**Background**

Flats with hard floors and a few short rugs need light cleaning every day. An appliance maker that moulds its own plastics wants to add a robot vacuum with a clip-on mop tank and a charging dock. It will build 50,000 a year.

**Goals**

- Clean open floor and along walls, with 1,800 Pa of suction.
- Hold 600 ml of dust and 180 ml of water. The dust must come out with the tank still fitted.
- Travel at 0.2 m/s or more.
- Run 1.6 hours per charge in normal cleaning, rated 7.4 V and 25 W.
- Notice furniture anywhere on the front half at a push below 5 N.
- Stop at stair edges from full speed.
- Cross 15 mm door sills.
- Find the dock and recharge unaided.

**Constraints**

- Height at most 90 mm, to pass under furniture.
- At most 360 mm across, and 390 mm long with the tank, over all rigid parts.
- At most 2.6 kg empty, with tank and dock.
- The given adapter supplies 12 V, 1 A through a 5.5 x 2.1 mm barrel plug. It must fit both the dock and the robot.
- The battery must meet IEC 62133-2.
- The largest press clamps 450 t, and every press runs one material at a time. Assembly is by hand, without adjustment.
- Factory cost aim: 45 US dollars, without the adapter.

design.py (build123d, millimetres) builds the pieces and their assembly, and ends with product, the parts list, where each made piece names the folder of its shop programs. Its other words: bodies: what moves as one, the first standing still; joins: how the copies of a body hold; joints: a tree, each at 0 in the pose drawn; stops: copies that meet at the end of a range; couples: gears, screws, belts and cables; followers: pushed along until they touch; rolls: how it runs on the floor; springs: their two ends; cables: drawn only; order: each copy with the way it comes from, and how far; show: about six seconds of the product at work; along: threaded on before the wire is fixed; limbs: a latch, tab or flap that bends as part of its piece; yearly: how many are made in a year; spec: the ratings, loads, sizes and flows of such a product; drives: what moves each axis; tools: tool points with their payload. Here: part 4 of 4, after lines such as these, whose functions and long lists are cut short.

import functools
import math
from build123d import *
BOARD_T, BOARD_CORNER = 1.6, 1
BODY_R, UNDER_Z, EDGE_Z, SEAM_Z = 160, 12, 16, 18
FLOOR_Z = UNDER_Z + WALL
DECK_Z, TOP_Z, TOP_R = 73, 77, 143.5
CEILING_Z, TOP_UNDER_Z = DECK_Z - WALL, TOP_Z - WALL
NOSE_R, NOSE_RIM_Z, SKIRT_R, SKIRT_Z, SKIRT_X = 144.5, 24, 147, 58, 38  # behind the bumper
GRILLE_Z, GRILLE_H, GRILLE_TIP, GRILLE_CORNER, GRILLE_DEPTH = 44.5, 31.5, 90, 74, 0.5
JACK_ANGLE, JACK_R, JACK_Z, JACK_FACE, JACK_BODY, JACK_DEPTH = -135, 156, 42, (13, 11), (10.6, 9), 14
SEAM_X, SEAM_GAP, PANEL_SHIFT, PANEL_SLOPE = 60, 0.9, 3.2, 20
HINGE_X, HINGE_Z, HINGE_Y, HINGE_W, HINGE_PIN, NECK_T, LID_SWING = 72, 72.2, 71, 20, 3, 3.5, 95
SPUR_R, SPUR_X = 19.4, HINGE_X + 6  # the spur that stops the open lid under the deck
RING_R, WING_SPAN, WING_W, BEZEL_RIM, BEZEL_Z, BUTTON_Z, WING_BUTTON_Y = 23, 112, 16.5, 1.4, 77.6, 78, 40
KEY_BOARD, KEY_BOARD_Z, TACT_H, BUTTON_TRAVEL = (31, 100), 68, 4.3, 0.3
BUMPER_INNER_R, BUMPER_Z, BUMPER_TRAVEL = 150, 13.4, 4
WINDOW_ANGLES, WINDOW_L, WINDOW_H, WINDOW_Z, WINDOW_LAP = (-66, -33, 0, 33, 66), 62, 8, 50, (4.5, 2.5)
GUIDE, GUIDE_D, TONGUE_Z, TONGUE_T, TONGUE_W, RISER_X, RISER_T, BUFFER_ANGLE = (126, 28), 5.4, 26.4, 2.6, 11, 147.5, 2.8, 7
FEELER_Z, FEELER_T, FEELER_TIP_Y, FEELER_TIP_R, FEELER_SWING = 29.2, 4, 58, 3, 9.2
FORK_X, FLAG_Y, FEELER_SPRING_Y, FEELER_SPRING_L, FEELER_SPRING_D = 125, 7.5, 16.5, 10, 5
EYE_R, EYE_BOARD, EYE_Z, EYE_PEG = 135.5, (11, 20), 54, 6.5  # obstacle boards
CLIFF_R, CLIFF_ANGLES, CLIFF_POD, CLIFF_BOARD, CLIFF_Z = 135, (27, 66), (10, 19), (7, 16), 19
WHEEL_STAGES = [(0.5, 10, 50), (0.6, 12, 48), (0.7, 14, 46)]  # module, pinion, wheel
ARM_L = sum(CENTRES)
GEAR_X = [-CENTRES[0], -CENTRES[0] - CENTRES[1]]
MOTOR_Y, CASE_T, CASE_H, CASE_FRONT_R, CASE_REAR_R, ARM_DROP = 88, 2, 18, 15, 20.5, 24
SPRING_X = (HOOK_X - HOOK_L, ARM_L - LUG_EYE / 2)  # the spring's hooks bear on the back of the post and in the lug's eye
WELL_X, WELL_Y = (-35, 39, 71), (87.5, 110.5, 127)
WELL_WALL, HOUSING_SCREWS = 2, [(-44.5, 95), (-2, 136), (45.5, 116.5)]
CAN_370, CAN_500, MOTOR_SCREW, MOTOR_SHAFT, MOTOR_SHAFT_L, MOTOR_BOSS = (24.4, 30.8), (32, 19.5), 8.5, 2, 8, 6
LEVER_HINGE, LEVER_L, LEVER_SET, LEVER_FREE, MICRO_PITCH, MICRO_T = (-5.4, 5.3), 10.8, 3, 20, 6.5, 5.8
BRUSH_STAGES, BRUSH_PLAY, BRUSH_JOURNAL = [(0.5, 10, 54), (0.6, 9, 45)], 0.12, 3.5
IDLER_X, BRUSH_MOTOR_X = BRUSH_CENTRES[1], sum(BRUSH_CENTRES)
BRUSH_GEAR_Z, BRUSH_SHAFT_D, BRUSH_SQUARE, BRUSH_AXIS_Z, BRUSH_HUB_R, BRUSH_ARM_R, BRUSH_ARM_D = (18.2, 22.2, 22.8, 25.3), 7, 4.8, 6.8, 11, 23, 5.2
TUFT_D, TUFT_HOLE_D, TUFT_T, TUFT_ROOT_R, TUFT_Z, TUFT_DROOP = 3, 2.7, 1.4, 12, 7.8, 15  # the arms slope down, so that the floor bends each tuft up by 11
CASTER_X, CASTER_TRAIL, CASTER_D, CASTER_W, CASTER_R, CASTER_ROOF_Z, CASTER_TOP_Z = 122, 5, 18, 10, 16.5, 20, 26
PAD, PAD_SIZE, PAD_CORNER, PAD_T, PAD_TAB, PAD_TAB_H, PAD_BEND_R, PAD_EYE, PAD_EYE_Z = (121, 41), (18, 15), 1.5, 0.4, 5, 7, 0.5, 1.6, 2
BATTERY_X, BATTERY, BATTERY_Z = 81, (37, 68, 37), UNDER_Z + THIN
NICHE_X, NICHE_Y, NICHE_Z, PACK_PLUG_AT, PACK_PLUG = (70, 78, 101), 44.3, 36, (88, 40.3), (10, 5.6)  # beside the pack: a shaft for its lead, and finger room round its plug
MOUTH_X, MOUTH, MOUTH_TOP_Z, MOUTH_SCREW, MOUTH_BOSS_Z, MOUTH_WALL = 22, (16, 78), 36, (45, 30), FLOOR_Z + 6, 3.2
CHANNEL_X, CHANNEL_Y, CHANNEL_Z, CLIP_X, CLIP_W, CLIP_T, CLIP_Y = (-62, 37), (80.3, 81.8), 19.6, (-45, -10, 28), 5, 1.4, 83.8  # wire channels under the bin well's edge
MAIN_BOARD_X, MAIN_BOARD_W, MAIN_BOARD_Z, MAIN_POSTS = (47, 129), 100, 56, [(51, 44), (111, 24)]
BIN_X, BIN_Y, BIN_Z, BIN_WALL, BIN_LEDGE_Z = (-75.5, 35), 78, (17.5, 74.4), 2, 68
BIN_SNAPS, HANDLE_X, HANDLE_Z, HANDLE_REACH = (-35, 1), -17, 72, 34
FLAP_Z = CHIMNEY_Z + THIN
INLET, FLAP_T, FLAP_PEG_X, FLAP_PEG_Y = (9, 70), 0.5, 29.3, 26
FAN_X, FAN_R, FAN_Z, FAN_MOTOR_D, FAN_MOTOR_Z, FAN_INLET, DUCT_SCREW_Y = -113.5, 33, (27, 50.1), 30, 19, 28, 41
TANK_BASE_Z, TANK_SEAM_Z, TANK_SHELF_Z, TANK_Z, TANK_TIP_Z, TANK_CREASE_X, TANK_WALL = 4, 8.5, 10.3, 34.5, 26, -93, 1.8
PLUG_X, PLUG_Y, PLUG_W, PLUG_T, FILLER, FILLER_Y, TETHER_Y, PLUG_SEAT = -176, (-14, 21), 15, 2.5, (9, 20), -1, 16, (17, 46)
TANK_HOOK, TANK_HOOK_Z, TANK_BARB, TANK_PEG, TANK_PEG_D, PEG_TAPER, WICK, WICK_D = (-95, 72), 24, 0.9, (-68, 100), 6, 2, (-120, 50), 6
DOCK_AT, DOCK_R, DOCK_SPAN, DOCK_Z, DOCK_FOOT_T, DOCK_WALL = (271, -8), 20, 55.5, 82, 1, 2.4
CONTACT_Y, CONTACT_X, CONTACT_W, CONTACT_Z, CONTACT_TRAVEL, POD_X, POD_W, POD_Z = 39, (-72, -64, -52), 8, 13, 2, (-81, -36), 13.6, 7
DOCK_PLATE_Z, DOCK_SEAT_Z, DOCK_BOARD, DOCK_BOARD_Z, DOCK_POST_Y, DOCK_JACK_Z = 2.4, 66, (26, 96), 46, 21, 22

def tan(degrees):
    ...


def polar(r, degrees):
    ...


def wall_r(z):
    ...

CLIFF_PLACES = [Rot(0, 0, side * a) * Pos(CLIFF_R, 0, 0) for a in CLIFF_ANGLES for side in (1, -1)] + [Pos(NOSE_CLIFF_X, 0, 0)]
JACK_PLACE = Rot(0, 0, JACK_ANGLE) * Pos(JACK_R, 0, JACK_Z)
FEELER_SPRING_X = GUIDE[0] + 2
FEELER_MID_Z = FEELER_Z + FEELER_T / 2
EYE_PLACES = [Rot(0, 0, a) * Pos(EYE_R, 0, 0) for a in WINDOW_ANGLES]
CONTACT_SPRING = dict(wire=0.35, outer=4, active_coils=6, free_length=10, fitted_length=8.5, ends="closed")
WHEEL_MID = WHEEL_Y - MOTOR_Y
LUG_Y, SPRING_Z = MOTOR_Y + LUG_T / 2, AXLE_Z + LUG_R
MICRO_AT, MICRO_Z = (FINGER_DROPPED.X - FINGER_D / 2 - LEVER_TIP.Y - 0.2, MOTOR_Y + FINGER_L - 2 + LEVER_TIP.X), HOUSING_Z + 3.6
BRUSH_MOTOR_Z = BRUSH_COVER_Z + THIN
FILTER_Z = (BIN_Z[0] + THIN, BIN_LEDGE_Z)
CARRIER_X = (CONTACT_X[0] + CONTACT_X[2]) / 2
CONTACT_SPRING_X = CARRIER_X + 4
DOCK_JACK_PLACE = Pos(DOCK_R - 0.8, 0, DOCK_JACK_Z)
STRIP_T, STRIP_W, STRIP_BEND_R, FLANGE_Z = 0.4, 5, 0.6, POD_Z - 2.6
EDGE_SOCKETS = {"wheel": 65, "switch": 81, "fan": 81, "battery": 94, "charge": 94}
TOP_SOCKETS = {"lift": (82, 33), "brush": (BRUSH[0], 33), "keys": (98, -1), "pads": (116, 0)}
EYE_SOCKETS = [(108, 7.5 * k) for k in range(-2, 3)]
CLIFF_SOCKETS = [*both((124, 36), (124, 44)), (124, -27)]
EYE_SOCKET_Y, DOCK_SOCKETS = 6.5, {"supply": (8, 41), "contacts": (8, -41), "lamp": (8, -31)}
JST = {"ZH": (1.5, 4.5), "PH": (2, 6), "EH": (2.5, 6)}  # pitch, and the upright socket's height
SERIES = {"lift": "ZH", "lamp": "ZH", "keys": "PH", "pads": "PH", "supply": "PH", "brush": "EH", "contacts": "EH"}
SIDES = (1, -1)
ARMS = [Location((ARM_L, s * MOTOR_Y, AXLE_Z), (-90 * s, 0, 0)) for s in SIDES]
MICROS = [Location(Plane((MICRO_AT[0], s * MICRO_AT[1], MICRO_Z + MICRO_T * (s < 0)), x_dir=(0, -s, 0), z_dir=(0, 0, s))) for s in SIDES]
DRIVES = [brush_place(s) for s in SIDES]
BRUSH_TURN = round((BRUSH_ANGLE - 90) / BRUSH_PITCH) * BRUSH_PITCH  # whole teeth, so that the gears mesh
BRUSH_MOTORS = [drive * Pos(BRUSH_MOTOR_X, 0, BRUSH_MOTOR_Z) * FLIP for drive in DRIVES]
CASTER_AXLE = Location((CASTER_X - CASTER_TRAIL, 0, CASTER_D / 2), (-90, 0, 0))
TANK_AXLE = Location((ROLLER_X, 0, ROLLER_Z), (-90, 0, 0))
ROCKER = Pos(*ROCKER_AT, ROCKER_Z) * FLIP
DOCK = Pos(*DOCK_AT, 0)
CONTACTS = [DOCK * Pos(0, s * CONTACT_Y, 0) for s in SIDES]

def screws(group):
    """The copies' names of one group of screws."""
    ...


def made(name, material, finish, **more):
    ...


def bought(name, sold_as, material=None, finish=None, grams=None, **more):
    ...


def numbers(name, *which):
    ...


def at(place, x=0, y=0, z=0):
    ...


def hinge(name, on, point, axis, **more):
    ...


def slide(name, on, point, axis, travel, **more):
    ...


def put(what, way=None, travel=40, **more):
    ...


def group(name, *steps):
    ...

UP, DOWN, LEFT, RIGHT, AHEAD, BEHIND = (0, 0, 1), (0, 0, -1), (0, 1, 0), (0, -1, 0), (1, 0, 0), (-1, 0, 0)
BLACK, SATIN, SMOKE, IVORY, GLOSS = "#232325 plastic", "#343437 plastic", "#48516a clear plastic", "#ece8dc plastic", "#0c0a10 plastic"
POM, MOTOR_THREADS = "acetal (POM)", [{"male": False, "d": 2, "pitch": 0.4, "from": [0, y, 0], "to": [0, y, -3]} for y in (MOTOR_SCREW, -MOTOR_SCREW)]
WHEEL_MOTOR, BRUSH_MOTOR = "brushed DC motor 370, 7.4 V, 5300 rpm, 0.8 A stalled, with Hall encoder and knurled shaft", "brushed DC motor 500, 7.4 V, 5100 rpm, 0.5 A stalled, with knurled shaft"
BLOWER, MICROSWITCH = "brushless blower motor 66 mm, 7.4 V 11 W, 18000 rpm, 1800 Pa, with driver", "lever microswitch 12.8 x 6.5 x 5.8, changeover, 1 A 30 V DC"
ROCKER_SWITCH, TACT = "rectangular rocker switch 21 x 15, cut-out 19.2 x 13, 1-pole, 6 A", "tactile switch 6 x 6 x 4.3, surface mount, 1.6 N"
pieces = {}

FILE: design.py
for entry in [
    *[made(n, "ABS", BLACK) for n in ("Chassis", "Top shell", "Bumper", "Bumper strip", "Battery door", "Centre button", "Side button", "Left gearcase", "Right gearcase", "Gearcase cover", "Left wheel housing",
                                      "Right wheel housing", "Wheel hub", "Suction mouth", "Duct floor", "Duct hood", "Filter frame", "Dock bottom", "Contact carrier", "Cliff hood", "Obstacle hood", "Beacon baffle")],
    *[made(n, "ABS", SATIN) for n in ("Lid", "Front panel", "Tank base", "Dock housing")], *[made(n, "ABS", SMOKE) for n in ("Tank top", "Dust bin", "Bin cover")],
    made("Bezel", "ABS", "chrome"), made("Bin handle", POM, "#f08020 plastic"), made("Bumper window", "PC", "#0a2c48 plastic"), made("Dock window", "PC", GLOSS), made("Cliff pod", "PC", "clear"),
    *[made(n, POM, IVORY) for n in ("First gear", "Output gear", "Brush idler", "Left bumper arm", "Right bumper arm")], *[made(n, "PA6", IVORY) for n in ("Second gear", "Brush gear", "Caster roller")],
    *[made(n, POM, BLACK) for n in ("Caster fork", "Tank roller", "Brush case", "Brush cover")], made("Brush hub", "PP", BLACK), made("Tyre", "TPE", "#3c3c3c rubber"), made("Mouth lip", "TPE", "#3c3c3c rubber"),
    made("Blower mount", "rubber EPDM", "black rubber"), made("Fill plug", "silicone", "#f58220 rubber"), made("Inlet flap", "silicone", "#d8d8d8 rubber"),
    *[made(n, "foam", "#2c2c2c foam") for n in ("Mouth gasket", "Duct gasket", "Blower gasket", "Exhaust foam", "Filter foam", "Filter seal")], made("Filter mesh", "fabric", "white fabric"), made("Mop cloth", "fabric", "#cfe0f2 fabric"),
    made("Hook tape", "fabric", "black fabric"), made("Wick", "felt", "white felt"), made("Felt washer", "felt", "white felt"), made("Dock foot", "rubber", "black rubber"),
    made("Pinion", "brass C360", "brass"), made("Axle", "cold-heading steel C10C", "nickel"), made("Caster stem", "cold-heading steel C10C", "nickel"), made("Charge pad", "brass C260", "nickel"), made("Contact strip", "brass C260", "nickel"),
    *[made(n, "spring steel", "steel") for n in ("Wheel spring", "Bumper spring", "Contact spring")], *[made(n, "FR4", "green") for n in ("Main board", "Button board", "Obstacle board", "Cliff board", "Dock board")],
    bought("Wheel motor", WHEEL_MOTOR, "steel", "zinc steel", 53, threads=MOTOR_THREADS), bought("Wheel motor shaft", WHEEL_MOTOR, "steel", "steel", 3),
    bought("Brush motor", BRUSH_MOTOR, "steel", "zinc steel", 44, threads=MOTOR_THREADS), bought("Brush motor shaft", BRUSH_MOTOR, "steel", "steel", 0.7),
    bought("Blower", BLOWER, "pbt", BLACK, 75), bought("Impeller", BLOWER, "pbt", IVORY, 22),
    bought("Battery", "lithium-ion battery pack 2S2P 18650, 7.4 V 4400 mAh, with protection and thermistor", "plastic", "#1c62c8 plastic", 190),
    bought("Battery plug", "latching plug and snap-in panel socket, 3 poles, 3 mm pitch, 8.5 A", "pa66", BLACK, 2),
    bought("Lift switch", MICROSWITCH, "pbt", BLACK, 0.5), bought("Lift lever", MICROSWITCH, "stainless steel 301", "stainless steel", 0.1),
    bought("Main switch", ROCKER_SWITCH, "pa66", BLACK, 3.5), bought("Main switch rocker", ROCKER_SWITCH, "pa66", BLACK, 1),
    bought("Tact switch", TACT, "pa66", BLACK, 0.2), bought("Tact plunger", TACT, "pa66", BLACK, 0.03), bought("Optical fork", "slotted optical switch, 5 mm gap, 3.3 V", "pc", BLACK, 0.7),
    bought("DC socket", "snap-in DC barrel socket 5.5 x 2.1, 24 V 2 A", "pbt", BLACK, 2), bought("Status lamp", "LED 3", finish="#9ab0a0 plastic"),
    bought("HEPA filter", "pleated HEPA filter 144 x 42 x 8", "paper", "white paper", 12), bought("Bristle tuft", "nylon bristle tuft, 68 long", "nylon", "#4a4a4c plastic", 0.6, flexible=True),
    bought("Inner bush", "sintered bronze bush 4 x 8 x 4", "sintered bronze", "bronze", 1), bought("Outer bush", "sintered bronze bush 5 x 9 x 5", "sintered bronze", "bronze", 1.5),
    bought("Gear pin", "ISO2338 2x18"), bought("Idler pin", "ISO2338 2x12"),
    bought("Caster pin", "knurled pin 2 x 16", "steel", "nickel", 0.4), bought("Handle pin", "knurled pin 2 x 8", "steel", "nickel", 0.2), bought("Roller pin", "knurled pin 1.5 x 10", "stainless steel 304", "stainless steel", 0.15),
    bought("Magnet", "MAGNET 6x1.5"), bought("Washer", "large washer 2.7 x 8 x 0.5", "steel", "zinc steel", 0.2),
    bought("Long screw", "TAPPING 2.6x10"), bought("Screw", "TAPPING 2.6x8"), bought("Small screw", "TAPPING 2.2x6.5"), bought("Hood screw", "TAPPING 2.2x8"), bought("Switch screw", "TAPPING 2x10"),
    bought("Motor screw", "ISO7045 M2x4"),  # with a locking patch
]:
    pieces |= entry

LANE = 260
WHEEL_RATIO = math.prod(wheel / pinion for _, pinion, wheel in WHEEL_STAGES)
BRUSH_RATIO = math.prod(wheel / pinion for _, pinion, wheel in BRUSH_STAGES)
bodies = {"frame": ["Chassis-1"], "lid": ["Lid-1", "Magnet-2"], "fan": ["Impeller-1"], "caster": ["Caster fork-1", "Caster pin-1"], "caster roller": ["Caster roller-1"], "tank roller": ["Tank roller-1"],
          "bumper": ["Bumper-1", "Bumper strip-1", *numbers("Bumper window", 1, 2, 3, 4, 5), *screws("strip")], "rocker": ["Main switch rocker-1"], "centre button": ["Centre button-1", "Tact plunger-1"],
          "bin": ["Dust bin-1", "Bin cover-1", "Inlet flap-1", "Filter frame-1", "Filter seal-1", "Filter mesh-1", "Filter foam-1", "HEPA filter-1"], "handle": ["Bin handle-1", *numbers("Handle pin", 1, 2)],
          "dock": ["Dock housing-1", "Dock window-1", "Dock bottom-1", "Dock board-1", "Beacon baffle-1", "Status lamp-1", "DC socket-2", *numbers("Contact spring", 1, 2), *numbers("Dock foot", 1, 2, 3, 4), *screws("dock"), *screws("apron"), *screws("dock board")]}
joints = [hinge("lid", "frame", (HINGE_X, 0, HINGE_Z), LEFT, range=[0, LID_SWING], holds_by="hand"), hinge("fan", "frame", (FAN_X, 0, FAN_Z[0]), UP),
          hinge("caster", "frame", (CASTER_X, 0, CASTER_TOP_Z), UP), hinge("caster roller", "caster", at(CASTER_AXLE), LEFT), hinge("tank roller", "frame", at(TANK_AXLE), LEFT),
          slide("bumper", "frame", (GUIDE[0], 0, TONGUE_Z), BEHIND, BUMPER_TRAVEL),  # at a knock on one side it also yaws in its slots, and trips that side's arm alone
          slide("centre button", "frame", (SEAM_X, 0, DECK_Z), DOWN, BUTTON_TRAVEL, holds_by=["Tact plunger-1", "Tact switch-1"]),
          hinge("rocker", "frame", at(ROCKER, z=1), RIGHT, range=[0, 20], holds_by=["Main switch rocker-1", "Main switch-1"]),
          slide("bin", "frame", (HANDLE_X, 0, BIN_Z[0]), UP, 62, comes_out=True, holds_by="hand", after={"lid": LID_SWING}),
          hinge("handle", "bin", (HANDLE_X, 0, HANDLE_Z), LEFT, range=[0, 180], holds_by="hand", after={"lid": LID_SWING}),
          slide("dock", "frame", at(DOCK), AHEAD, LANE, loose=True)]  # the dock is no part of the robot: it stands loose on the floor, and stays behind when the robot drives off
stops = [{"joint": "bin", "at": 0, "between": ["Dust bin-1", "Chassis-1"]}, {"joint": "lid", "at": 0, "between": ["Lid-1", "Top shell-1"]}, {"joint": "lid", "at": LID_SWING, "between": ["Lid-1", "Top shell-1"]},
         *[{"joint": "bumper", "at": end, "between": ["Bumper strip-1", "Chassis-1"]} for end in (0, BUMPER_TRAVEL)]]
drives = [{"joint": "fan", "by": ["Blower-1", "Impeller-1"], "rated": 0.004, "peak": 0.01, "speed": 18000 * 6}]
joins = [["Magnet-1", "Top shell-1", "glue"], ["Magnet-2", "Lid-1", "glue"], ["DC socket-1", "Chassis-1", "snap"], ["Main switch-1", "Chassis-1", "snap"], ["Battery plug-1", "Chassis-1", "snap"],
         ["Caster stem-1", "Chassis-1", "snap"], ["Caster pin-1", "Caster fork-1", "press"], ["Mouth gasket-1", "Suction mouth-1", "glue"], ["Duct gasket-1", "Duct hood-1", "glue"],
         ["Blower gasket-1", "Blower-1", "glue"], ["Exhaust foam-1", "Blower-1", "glue"], ["Blower mount-1", "Chassis-1", "press"], ["Blower-1", "Blower mount-1", "press"],
         ["Bin cover-1", "Dust bin-1", "snap"], ["Inlet flap-1", "Dust bin-1", "press"], ["HEPA filter-1", "Filter frame-1", "press"], ["Filter seal-1", "Filter frame-1", "glue"],
         ["Tank top-1", "Tank base-1", "weld"],  # ultrasonic, with the horn under the base's rim; the ridge is drawn before it melts and lets the seam close
         ["Tank top-1", "Chassis-1", "snap"], ["Fill plug-1", "Tank top-1", "press"], ["Roller pin-1", "Tank base-1", "press"],
         ["Dock window-1", "Dock housing-1", "glue"], ["DC socket-2", "Dock housing-1", "snap"], ["Status lamp-1", "Dock housing-1", "glue"],
         *[[f"Bumper window-{n}", "Bumper-1", "glue"] for n in range(1, 6)], *[[f"Tact switch-{n}", "Button board-1", "solder"] for n in range(1, 4)],
         *[j for n in range(1, 6) for j in ([f"Cliff pod-{n}", "Chassis-1", "glue"], [f"Cliff hood-{n}", f"Cliff pod-{n}", "glue"], [f"Cliff board-{n}", f"Cliff hood-{n}", "glue"])],
         *[[f"Dock foot-{n}", "Dock bottom-1", "glue"] for n in range(1, 5)]]
couples, followers, springs, module_steps = [], [], [], []
for n, s, side, arm, drive, micro, contact in zip((1, 2), SIDES, ("left", "right"), ARMS, DRIVES, MICROS, CONTACTS):
    one = lambda *names: [f"{name}-{n}" for name in names]
    case, housing, feeler = (f"{side.title()} {name}-1" for name in ("gearcase", "wheel housing", "bumper arm"))
    pins, tufts, brush_pinion, out, inward = numbers("Gear pin", 2 * n - 1, 2 * n), numbers("Bristle tuft", 2 * n - 1, 2 * n), f"Pinion-{n + 2}", (0, s, 0), (0, -s, 0)
    bodies |= {f"{side} arm": [case, *one("Gearcase cover", "Wheel motor", "Inner bush", "Outer bush"), *pins, *screws(f"{side} case"), *screws(f"{side} motor")],
               f"{side} wheel": one("Tyre", "Wheel hub", "Axle", "Output gear"), f"{side} second gear": one("Second gear"), f"{side} first gear": one("First gear"), f"{side} rotor": one("Wheel motor shaft", "Pinion"),
               f"{side} brush": [*one("Brush gear", "Brush hub"), *tufts, *screws(f"{side} brush")], f"{side} idler": one("Brush idler"), f"{side} brush rotor": [*one("Brush motor shaft"), brush_pinion],
               f"{side} feeler": [feeler], f"{side} lift lever": one("Lift lever"), f"{side} button": [*one("Side button"), f"Tact plunger-{n + 1}"], f"{side} contact": one("Contact carrier", "Contact strip")}
    joints += [hinge(f"{side} arm", "frame", at(arm), RIGHT, range=[0, ARM_DROP], lifted=True), hinge(f"{side} wheel", f"{side} arm", at(arm, -ARM_L, 0, WHEEL_MID), LEFT),
               hinge(f"{side} second gear", f"{side} arm", at(arm, GEAR_X[1], 0, 10), LEFT), hinge(f"{side} first gear", f"{side} arm", at(arm, GEAR_X[0], 0, 6), LEFT), hinge(f"{side} rotor", f"{side} arm", at(arm), LEFT),
               hinge(f"{side} brush", "frame", at(drive, z=FLOOR_Z), (0, 0, -s)), hinge(f"{side} idler", "frame", at(drive, IDLER_X, 0, BRUSH_GEAR_Z[1]), (0, 0, -s)),
               hinge(f"{side} brush rotor", "frame", at(drive, BRUSH_MOTOR_X, 0, BRUSH_MOTOR_Z), (0, 0, -s)), hinge(f"{side} feeler", "frame", (GUIDE[0], s * GUIDE[1], FEELER_MID_Z), (0, 0, s), range=[0, FEELER_SWING]),
               hinge(f"{side} lift lever", "frame", at(micro, *LEVER_HINGE, MICRO_T / 2), (0, 0, s), range=[LEVER_SET - LEVER_FREE, 0]),
               slide(f"{side} button", "frame", (SEAM_X, s * WING_BUTTON_Y, DECK_Z), DOWN, BUTTON_TRAVEL, holds_by=[f"Tact plunger-{n + 1}", f"Tact switch-{n + 1}"]),
               slide(f"{side} contact", "dock", at(contact, CARRIER_X, 0, POD_Z), DOWN, CONTACT_TRAVEL)]
    stops += [{"joint": f"{side} arm", "at": end, "between": [case, housing]} for end in (0, ARM_DROP)]
    trains = [("second gear", "wheel", WHEEL_STAGES[2], one("Second gear", "Output gear")), ("first gear", "second gear", WHEEL_STAGES[1], one("First gear", "Second gear")),
              ("rotor", "first gear", WHEEL_STAGES[0], one("Pinion", "First gear")), ("idler", "brush", BRUSH_STAGES[1], one("Brush idler", "Brush gear")),
              ("brush rotor", "idler", BRUSH_STAGES[0], [brush_pinion, *one("Brush idler")])]
    couples += [{"follows": f"{side} {fast}", "drive": f"{side} {slow}", "ratio": -stage[2] / stage[1], "between": pair} for fast, slow, stage, pair in trains]
    # The 370 motor gives 1.8 mN m rated and 9.5 stalled, the 500 motor 1.2 and 6; each stage passes 90%.
    drives += [{"joint": f"{side} wheel", "by": one("Wheel motor", "Wheel motor shaft"), "rated": round(0.0018 * WHEEL_RATIO * 0.9 ** 3, 3), "peak": round(0.0095 * WHEEL_RATIO * 0.9 ** 3, 2), "speed": round(5300 * 6 / WHEEL_RATIO)},
               {"joint": f"{side} brush", "by": one("Brush motor", "Brush motor shaft"), "rated": round(0.0012 * BRUSH_RATIO * 0.9 ** 2, 3), "peak": round(0.006 * BRUSH_RATIO * 0.9 ** 2, 2), "speed": round(5100 * 6 / BRUSH_RATIO)}]
    followers += [{"joint": f"{side} feeler", "between": [feeler, "Bumper-1"], "toward": -1}, {"joint": f"{side} lift lever", "between": [*one("Lift lever"), case], "toward": 1}]
    springs += [{"copy": f"Wheel spring-{n}", "from": ["frame", [SPRING_X[0], s * LUG_Y, SPRING_Z]], "to": [f"{side} arm", [SPRING_X[1], s * LUG_Y, SPRING_Z]]},
                {"copy": f"Bumper spring-{n}", "from": [f"{side} feeler", [FEELER_SPRING_X, s * FEELER_SPRING_Y, FEELER_MID_Z]], "to": ["frame", [FEELER_SPRING_X + FEELER_SPRING_L, s * FEELER_SPRING_Y, FEELER_MID_Z]]},
                {"copy": f"Contact spring-{n}", "from": ["dock", at(contact, CONTACT_SPRING_X, 0, DOCK_PLATE_Z)], "to": [f"{side} contact", at(contact, CONTACT_SPRING_X, 0, DOCK_PLATE_Z + CONTACT_SPRING["fitted_length"])]}]
    joins += [*[[pin, case, "press"] for pin in pins], [*one("Inner bush"), case, "press"], [*one("Outer bush", "Gearcase cover"), "press"], [*one("Pinion", "Wheel motor shaft"), "press"],
              [*one("Axle", "Output gear"), "press"], [*one("Axle", "Wheel hub"), "press"], [*one("Tyre", "Wheel hub"), "overmould"],
              [brush_pinion, *one("Brush motor shaft"), "press"], [*one("Idler pin", "Brush case"), "press"],
              *[[tuft, *one("Brush hub"), "press"] for tuft in tufts],  # each tuft is driven in with a wire anchor
              [*one("Charge pad"), "Chassis-1", "glue"], [*one("Optical fork"), "Main board-1", "solder"], [*one("Handle pin"), "Bin handle-1", "press"],
              [*one("Wick"), "Tank base-1", "press"], [*one("Hook tape"), "Tank base-1", "glue"], [*one("Contact strip", "Contact carrier"), "glue"],
              [*one("Hook tape"), "Mop cloth-1", "sew"]]  # hook and loop: the cloth peels off for washing
    along = polar(1, -s * (90 + BRUSH_TURN))
    module_steps += [
        group(f"{side} cover", put(one("Gearcase cover")), put(one("Outer bush"), inward)),
        group(f"{side} wheel", put(one("Wheel hub")), put(one("Tyre"), in_place="poured"), put(one("Axle"), out)),  # the tyre is injected round the hub
        group(f"{side} arm", put(case), put(one("Inner bush"), out), put(pins, out), put(one("Wheel motor", "Wheel motor shaft"), inward), put(screws(f"{side} motor"), out), put(one("Pinion"), out),
              put(one("First gear"), out), put(one("Second gear"), out), put(one("Output gear"), out), put(f"@{side} cover", out), put(screws(f"{side} case"), out), put(f"@{side} wheel", out)),
        group(f"{side} brush motor", put(one("Brush cover")), put(one("Brush motor", "Brush motor shaft"), UP), put(screws(f"{side} brush motor"), DOWN), put(brush_pinion, DOWN)),
        group(f"{side} brush drive", put(one("Brush case")), put(one("Idler pin"), UP), put(one("Brush gear"), UP), put(one("Brush idler"), UP), put(f"@{side} brush motor", UP)),
        group(f"{side} brush", put(one("Brush hub")), put(tufts[0], (*along, -tan(TUFT_DROOP))), put(tufts[1], (-along[0], -along[1], -tan(TUFT_DROOP)))),
        group(f"{side} contact", put(one("Contact carrier")), put(one("Contact strip"), UP))]

order = [
    *module_steps,
    put("Chassis-1"), put(numbers("Charge pad", 1, 2), DOWN), *[put(numbers(f"Cliff {part}", 1, 2, 3, 4, 5), UP, 60) for part in ("pod", "hood", "board")], put(["Main switch-1", "Main switch rocker-1"], DOWN),
    put("DC socket-1", (*polar(1, JACK_ANGLE), 0)), put("Battery plug-1", DOWN, 50),
    put("Mouth lip-1", UP, 60), put("Suction mouth-1", UP, 60), put(screws("mouth"), UP, 60), put("Mouth gasket-1", UP),
    put("Blower mount-1", UP, 60), group("blower", put(["Blower-1", "Impeller-1"]), put("Blower gasket-1", UP), put("Exhaust foam-1", BEHIND)), put("@blower", UP, 60),
    # The leads of fan, socket and switch are pressed under their clips now, before the arms go over them.
    put("@left arm", UP, 70), put("@right arm", UP, 70), put(["Left wheel housing-1", "Right wheel housing-1"], UP), put(screws("housings"), UP),
    *[put([f"Lift switch-{n}", f"Lift lever-{n}"], UP) for n in (1, 2)], put(screws("lift switches"), UP), put(numbers("Wheel spring", 1, 2), UP),
    group("bumper", put("Bumper-1"), *[put(f"Bumper window-{n}", (*polar(-1, a), 0)) for n, a in enumerate(WINDOW_ANGLES, 1)], put("Bumper strip-1", DOWN, 60), put(screws("strip"), DOWN, 60)),
    put("@bumper", UP, 70), put("@left brush drive", UP, 80), put("@right brush drive", UP, 80), put(screws("brush drives"), UP, 60),
    group("left feeler", put("Left bumper arm-1"), put("Bumper spring-1", AHEAD)), group("right feeler", put("Right bumper arm-1"), put("Bumper spring-2", AHEAD)),
    *[put(f"@{side} feeler", path=[[0, 0, 7], [-4, 0, 0], [0, 0, 22], [-8, 0, 0], [0, 0, 30]]) for side in ("left", "right")], put(numbers("Washer", 1, 2), UP, 60), put(screws("guides"), UP, 60),
    put("Duct floor-1", UP, 60), put("Duct hood-1", UP), put(screws("duct"), UP), put("Duct gasket-1", AHEAD, 20),
    group("main board", put("Main board-1"), put(numbers("Optical fork", 1, 2), DOWN)), put("@main board", UP), put(screws("main board"), UP),
    group("keys", put("Button board-1"), *[put([f"Tact switch-{n}", f"Tact plunger-{n}"], UP) for n in (1, 2, 3)]),
    group("top", put("Top shell-1"), put("Magnet-1", UP), put("Bezel-1", UP), put("Centre button-1", DOWN, 70), put(numbers("Side button", 1, 2), DOWN, 70),
          put("@keys", DOWN, 70), put(screws("bezel"), DOWN, 70), put(numbers("Obstacle board", 1, 2, 3, 4, 5), DOWN), put(numbers("Obstacle hood", 1, 2, 3, 4, 5), DOWN), put(screws("eyes"), DOWN)),
    put("@top", UP, 70), put(screws("shell"), DOWN, 60),  # its six leads stand up through the hatch meanwhile, and are then plugged in from above
    group("filter", put("Filter frame-1"), put("Filter seal-1", AHEAD), put("Filter mesh-1", BEHIND), put("Filter foam-1", BEHIND), put("HEPA filter-1", BEHIND)),
    group("bin cover", put("Bin cover-1"), put("Bin handle-1", UP), put("Handle pin-1", LEFT), put("Handle pin-2", RIGHT)),
    group("bin", put("Dust bin-1"), put("Inlet flap-1", UP), put("@filter", UP, 60), put("@bin cover", UP)),
    put("@bin", UP, 70), group("lid", put("Lid-1"), put("Magnet-2", DOWN)), put("@lid", UP), put("Front panel-1", UP), put(screws("panel"), DOWN, 60),
    put("Battery-1", DOWN, 50), put("Battery door-1", DOWN), put(screws("door"), DOWN), put(numbers("Felt washer", 1, 2), DOWN),
    group("caster", put("Caster fork-1"), put("Caster stem-1", DOWN), put("Caster roller-1", DOWN), put("Caster pin-1", LEFT)), put("@caster", DOWN),
    put("@left brush", DOWN), put("@right brush", DOWN), put(screws("left brush") + screws("right brush"), DOWN),
    group("tank", put("Tank base-1"), put(numbers("Wick", 1, 2), UP), put("Tank top-1", UP), put("Fill plug-1", UP), put("Tank roller-1", DOWN), put("Roller pin-1", LEFT), put(numbers("Hook tape", 1, 2), DOWN), put("Mop cloth-1", DOWN)),
    put("@tank", DOWN, 50),

    group("dock bottom", put("Dock bottom-1"), put(numbers("Dock foot", 1, 2, 3, 4), DOWN), put("Dock board-1", UP), put("Beacon baffle-1", UP), put(screws("dock board"), UP), put(numbers("Contact spring", 1, 2), UP), put("@left contact", UP), put("@right contact", UP)),
    group("dock", put("Dock housing-1"), put("Status lamp-1", DOWN, 90), put("Dock window-1", BEHIND), put("@dock bottom", DOWN, 70), put(screws("dock") + screws("apron"), DOWN, 70), put("DC socket-2", AHEAD)),
    put("@dock", AHEAD, 60),
]

# Electrics. Each lead ends in a keyed plug at its board, and is soldered to the tabs of its motor, switch, socket or pad.
# Rails: 7.4 V from the pack, 2.3 A at work and 4.4 A with wheels and brushes stalled, through a 6.3 A fuse and the main switch, which cuts every drive;
#   3.3 V, 0.3 A (0.7 A in a flash) from a 2 A step-down converter on the main board; asleep, radio and sensors are off and the board takes 0.2 mA;
#   12 V, 0.7 A from the dock's pads or the socket into a charger chip that needs no controller: 0.83 A by its shunt, 8.4 V, thermistor, and a trickle for a flat pack.
# Wheel motors: one bridge each of a DRV8848, limited to 1.3 A; their Hall encoders go to timer inputs; six cores to each wheel socket.
# Brush motors: a MOSFET each, with diode and stall shunt, 0.5 A; two cores to each brush socket.
# Fan: its own driver, 1.5 A, with speed command and tacho; four cores to the fan socket.
# Lift switches: an input each, which stops the drives; two cores to each lift socket. There are no brakes and no stop button.
# Battery: three cores to a plug under the battery door, and three from there to the battery socket.
# Cliff and obstacle boards: one MOSFET flashes their diodes' supply, and analogue inputs read them lit and dark; a three-core ribbon each (flash, ground, echo) to its own socket.
# Bumper forks and beacon receivers are on the main board. Buttons and lamps: a six-core ribbon to the key socket.
# Dock: 12 V, 1 A from the adapter's socket through a 1.5 A fuse and a MOSFET to the two contacts; two cores to its lamp.
# Red is plus: each barrel socket's centre pin, and the right pad and contact. The left brush motor is wired the other way round, so that the brushes turn against each other.
RED, BLUE_BLACK, GREY = "#c02020 rubber", "#16181e rubber", "#b4b4b4 rubber"
WIRE_D, POWER_D, BEND = 1.1, 1.4, 4.2  # bend radius in diameters
BOARD_EDGE_Y, BOARD_TOP_Z = MAIN_BOARD_W / 2, MAIN_BOARD_Z + BOARD_T
SENSOR_PLUG_H = 2.9
SIDE_PLUG_Z, OVER_Z = BOARD_TOP_Z + 3, CEILING_Z - 1.8
LANE_Y, LANE_Z, RISE_Z = (CHANNEL_Y[1] + WELL_Y[0] - WELL_WALL) / 2, FLOOR_Z + 0.9, 50


def lead(finish, *corners, d=WIRE_D, on="frame", start=None):
    """A lead through these corners, each of them rounded; its first point is on the body start."""
    points = [Vector(c) for c in corners]
    ways = [(b - a).normalized() for a, b in zip(points, points[1:])]
    runs = [0, *[BEND * d * tan(a.get_angle(b) / 2) for a, b in zip(ways, ways[1:])], 0]
    through = []
    for a, b, way, first, last in zip(points, points[1:], ways, runs, runs[1:]):
        share = min(1, (b - a).length / (first + last)) if first + last else 0
        ends = [a + way * first * share, b - way * last * share]
        through += [[on, [round(v, 2) for v in p], [round(v, 3) for v in way]] for p in ends[:1 + ((ends[1] - ends[0]).length > 0.5)]]
    through[0][0], through[-1][1] = start or on, list(points[-1])
    return {"d": d, "finish": finish, "through": through}


def ribbon(*corners):
    """The two outer cores of a ribbon: supply and return."""
    return [lead(GREY, *[Vector(c) + Vector(0.4, 0.4, 0) * s for c in corners], d=0.9) for s in SIDES]


def into_top(name, side=1, pin=0):
    """The last two corners of a lead: over an upright socket, and in it."""
    (x, y), (pitch, high) = TOP_SOCKETS[name], JST[SERIES[name]]
    return [(x, side * (y + pin * pitch / 2), z) for z in (OVER_Z, BOARD_TOP_Z + high)]


def into_edge(name, side, pin, reach):
    """The last two corners of a lead: in front of a side-entry socket, and in it."""
    return [(EDGE_SOCKETS[name] + pin, side * (BOARD_EDGE_Y + y), SIDE_PLUG_Z) for y in (reach, 0)]


def into_sensor_socket(place):
    return [(*place, z) for z in (OVER_Z, BOARD_TOP_Z + SENSOR_PLUG_H)]


def along_lane(name, side, pin, x0, y, z):
    """The way forward from x0 along the wire channel and under the wheel motor, then up and into a side-entry socket."""
    x, rise, y = max(EDGE_SOCKETS[name], SPUR_X + 7) + pin, WELL_X[2] + 0.8 - z, side * (LANE_Y + y)  # x lies ahead of the lid's hinge
    return [(x0, y, LANE_Z + z), *over((rise, y, LANE_Z + z), RISE_Z), (x, y, SIDE_PLUG_Z - 4), (x, side * (BOARD_EDGE_Y + 16), SIDE_PLUG_Z), *into_edge(name, side, pin, 6)]


def over(point, z):
    return [point, (*point[:2], z)]


POLES = ((RED, 1), (BLUE_BLACK, -1))
cables = ribbon((SEAM_X + KEY_BOARD[0] / 2, 0, KEY_BOARD_Z - 3), (84, 0, KEY_BOARD_Z - 3), (84, -28, OVER_Z), (TOP_SOCKETS["keys"][0], -28, OVER_Z), *into_top("keys"))
for finish, pin in ((RED, 2.5), (GREY, 0), (BLUE_BLACK, -2.5)):  # battery with its thermistor
    x, d = PACK_PLUG_AT[0] + 1.2 * pin, POWER_D if pin else WIRE_D
    shaft, turn_z = (sum(NICHE_X[:2]) / 2 - 0.8 * pin, PACK_PLUG_AT[1]), 16.5 - 0.6 * pin  # the pack's lead leaves near its top, so the pack comes right out before it is unplugged
    cables += [lead(finish, (shaft[0], BATTERY[1] / 2, 44), *over((*shaft, 44), turn_z), *over((x, shaft[1], turn_z), NICHE_Z - 13.5), d=d),
               lead(finish, *over((x, shaft[1], NICHE_Z + 11), 52), (EDGE_SOCKETS["battery"] + 1.2 * pin, BOARD_EDGE_Y + 6.5, 52), *into_edge("battery", 1, 1.2 * pin, 6.5), d=d)]
for finish, pin, lane in ((RED, -3, (-0.8, 0)), (BLUE_BLACK, -1, (0.8, 0)), (GREY, 2, (0, 2.3))):  # fan: plus on pin 1, minus on pin 2, then its two signals
    foot = Vector(FAN_X, 0, FAN_Z[0] + 3 + 0.6 * pin)
    cables.append(lead(finish, foot + Vector(polar(FAN_R, -60)), foot + Vector(polar(FAN_R + 20, -60)), *along_lane("fan", -1, pin, BIN_X[0] - 12 - pin / 2, *lane)))
for finish, pole in POLES:  # main switch, charging socket, pads, and the dock's socket, contacts and lamp
    s = -pole  # plus goes to pin 1 of its socket, but the lamp's to pin 2
    tab, pad_tab = at(ROCKER, 3.5 + 3.5 * s, 0, -20), (PAD[0] - PAD_SIZE[0] / 2 - PAD_BEND_R, s * PAD[1], UNDER_Z - PAD_T + PAD_TAB_H)
    cables += [lead(RED, *over(tab, 45 + s), (CHANNEL_X[0] + 6, tab[1] - 6, 45 + s), (CHANNEL_X[0] - s, LANE_Y + 0.8 * s, 35), *along_lane("switch", 1, 1.5 * s, CHANNEL_X[0] - s, 0.8 * s, 0), d=POWER_D),
               lead(finish, at(JACK_PLACE, -JACK_DEPTH - 4, 3 * s), at(JACK_PLACE, -JACK_DEPTH - 14, 3 * s), *along_lane("charge", -1, s, BIN_X[0] - 2, 0.6 * s, 1.2)),
               lead(finish, *over(pad_tab, 44), *over((MAIN_BOARD_X[1] + 4, PAD[1] * s, 44), OVER_Z), *into_top("pads", s, 1))]
    plug = lambda name, pin=s: [at(DOCK, DOCK_SOCKETS[name][0], DOCK_SOCKETS[name][1] + pin * JST[SERIES[name]][0] / 2, DOCK_BOARD_Z + z) for z in (14, BOARD_T + JST[SERIES[name]][1])]
    behind = lambda y: [at(DOCK, DOCK_BOARD[0] / 2 + 2, y + s, z) for z in (DOCK_BOARD_Z - 10, DOCK_BOARD_Z + 14)]
    cables += [lead(finish, at(DOCK * DOCK_JACK_PLACE, -JACK_DEPTH - 4, 3 * s), at(DOCK, -8, 3 * s, DOCK_JACK_Z), at(DOCK, -8, 6 + s, DOCK_BOARD_Z - 10), *behind(6), *plug("supply"), on="dock"),
               lead(finish, *[at(DOCK, x, s * CONTACT_Y, FLANGE_Z + 0.3) for x in (CONTACT_X[2] + STRIP_T, -10)], at(DOCK, -10, s - 30, 16), *behind(-30), *plug("contacts"), on="dock", start=f"{'left' if s > 0 else 'right'} contact"),
               lead(finish, *[at(DOCK, 1.27 * pole, 0, z) for z in (DOCK_Z - DOCK_WALL - 7.2, DOCK_BOARD_Z + 21)], *plug("lamp", pole), on="dock")]
for s, side, arm, micro, motor in zip(SIDES, ("left", "right"), ARMS, MICROS, BRUSH_MOTORS):
    for finish, pin in ((RED, -5), (BLUE_BLACK, -3), (GREY, 2)):  # wheel motor on pins 1 and 2, and its encoder; the left socket is the right one turned round
        x, y, z = at(arm, 9.25 + (pin + 2) / 4, -4 * s, -CAN_370[1] - 5.2)
        cables.append(lead(finish, *over((x, y, z), z + 6), (EDGE_SOCKETS["wheel"] - s * pin, s * (BOARD_EDGE_Y + 6), 51), *into_edge("wheel", s, -s * pin, 6), start=f"{side} arm"))
    for finish, k in POLES:  # lift switch and brush motor
        cables += [lead(finish, at(micro, 2.54 * (k - 1), -5, MICRO_T / 2), *over(at(micro, 2.54 * (k - 1), -10, MICRO_T / 2), OVER_Z - 1.3), *[(87 - k, s * y, OVER_Z - 1.3) for y in (MICRO_AT[1] - 2 - k, 56)], *into_top("lift", s, k)),
                   lead(finish, *over(at(motor, 0, k * CAN_500[0] / 3, -CAN_500[1] - 2.5), OVER_Z), *into_top("brush", s, k))]
    near, far = (at(place, z=CLIFF_Z + BOARD_T + SENSOR_PLUG_H) for place in CLIFF_PLACES[s < 0:4:2])
    near_socket, far_socket = CLIFF_SOCKETS[s < 0:4:2]
    cables += [*ribbon(*over(near, OVER_Z), *into_sensor_socket(near_socket)),
               *ribbon(*over(far, 38), *[(*polar(NOSE_R, s * a), 38) for a in (62, 52, 40)], *over((118.5, 56 * s, 38), OVER_Z), *into_sensor_socket(far_socket))]
cables += ribbon(*over(at(CLIFF_PLACES[4], z=CLIFF_Z + BOARD_T + SENSOR_PLUG_H), 40), *over((MAIN_BOARD_X[1] + 5, -35, 40), OVER_Z), *into_sensor_socket(CLIFF_SOCKETS[4]))
for n, (angle, place, socket) in enumerate(zip(WINDOW_ANGLES, EYE_PLACES, EYE_SOCKETS)):
    trunk = [(x, math.copysign(y, angle), OVER_Z) for x, y in ((84, 92), (100, 54))][2 - abs(n - 2):]
    cables += ribbon(*over(at(place, 0, -EYE_SOCKET_Y, EYE_Z + SENSOR_PLUG_H), OVER_Z), at(place, -11, -EYE_SOCKET_Y, OVER_Z), *trunk, *into_sensor_socket(socket))

product = {
    "name": "Robot vacuum with mop tank and charging dock",
    "yearly": 50000,
    "pieces": pieces, "bodies": bodies, "joins": joins, "joints": joints, "stops": stops, "couples": couples, "followers": followers, "springs": springs, "drives": drives, "cables": cables, "order": order,
    "limbs": [{"name": "flap", "of": "Inlet flap-1", "box": [[0, -BIN_Y, FLAP_Z - 1], [FLAP_PEG_X - 3, BIN_Y, FLAP_Z + 2]], "at": [FLAP_PEG_X - 3, 0, FLAP_Z + FLAP_T], "axis": list(LEFT), "range": [0, 70]}],
    "tools": [{"on": "Dust bin-1", "at": [HANDLE_X, 0, FILTER_Z[0]], "payload_kg": 0.15}, {"on": "Tank base-1", "at": [WICK[0], 0, TANK_SEAM_Z], "payload_kg": 0.18}],
    "rolls": {"along": [1, 0, 0], "wheels": [["left wheel", "Tyre-1"], ["right wheel", "Tyre-2"], ["caster roller", "Caster roller-1"], ["tank roller", "Tank roller-1"]]},
    "show": [{"move": {"centre button": BUTTON_TRAVEL}, "seconds": 0.3}, {"move": {"centre button": 0}, "seconds": 0.2},
             {"move": {"roll": -LANE, "dock": LANE, "left brush": 720, "right brush": 720, "fan": 3600}, "seconds": 2, "steady": True},
             {"move": {"roll": 0, "dock": 0, "left brush": 1440, "right brush": 1440, "fan": 7200}, "seconds": 2, "steady": True},
             {"move": {"bumper": BUMPER_TRAVEL}, "seconds": 0.3}, {"move": {"bumper": 0}, "seconds": 0.2}, {"move": {"lid": LID_SWING}, "seconds": 1}],
    "spec": {"grams": 2350, "size": [None, None, DOCK_Z], "volts": 7.4, "watts": 25, "run_hours": 1.6,
             "flows": [{"of": "air", "bar": 0.018, "in": [MOUTH_X, 0, FLOOR_Z], "out": [1.5 - wall_r(GRILLE_Z), 0, GRILLE_Z], "open": {"flap": 70}},
                       {"of": "water", "bar": 0.003, "in": [PLUG_X, FILLER_Y, TANK_Z - 12], "out": [*WICK, TANK_SEAM_Z - 0.4]}]},
}
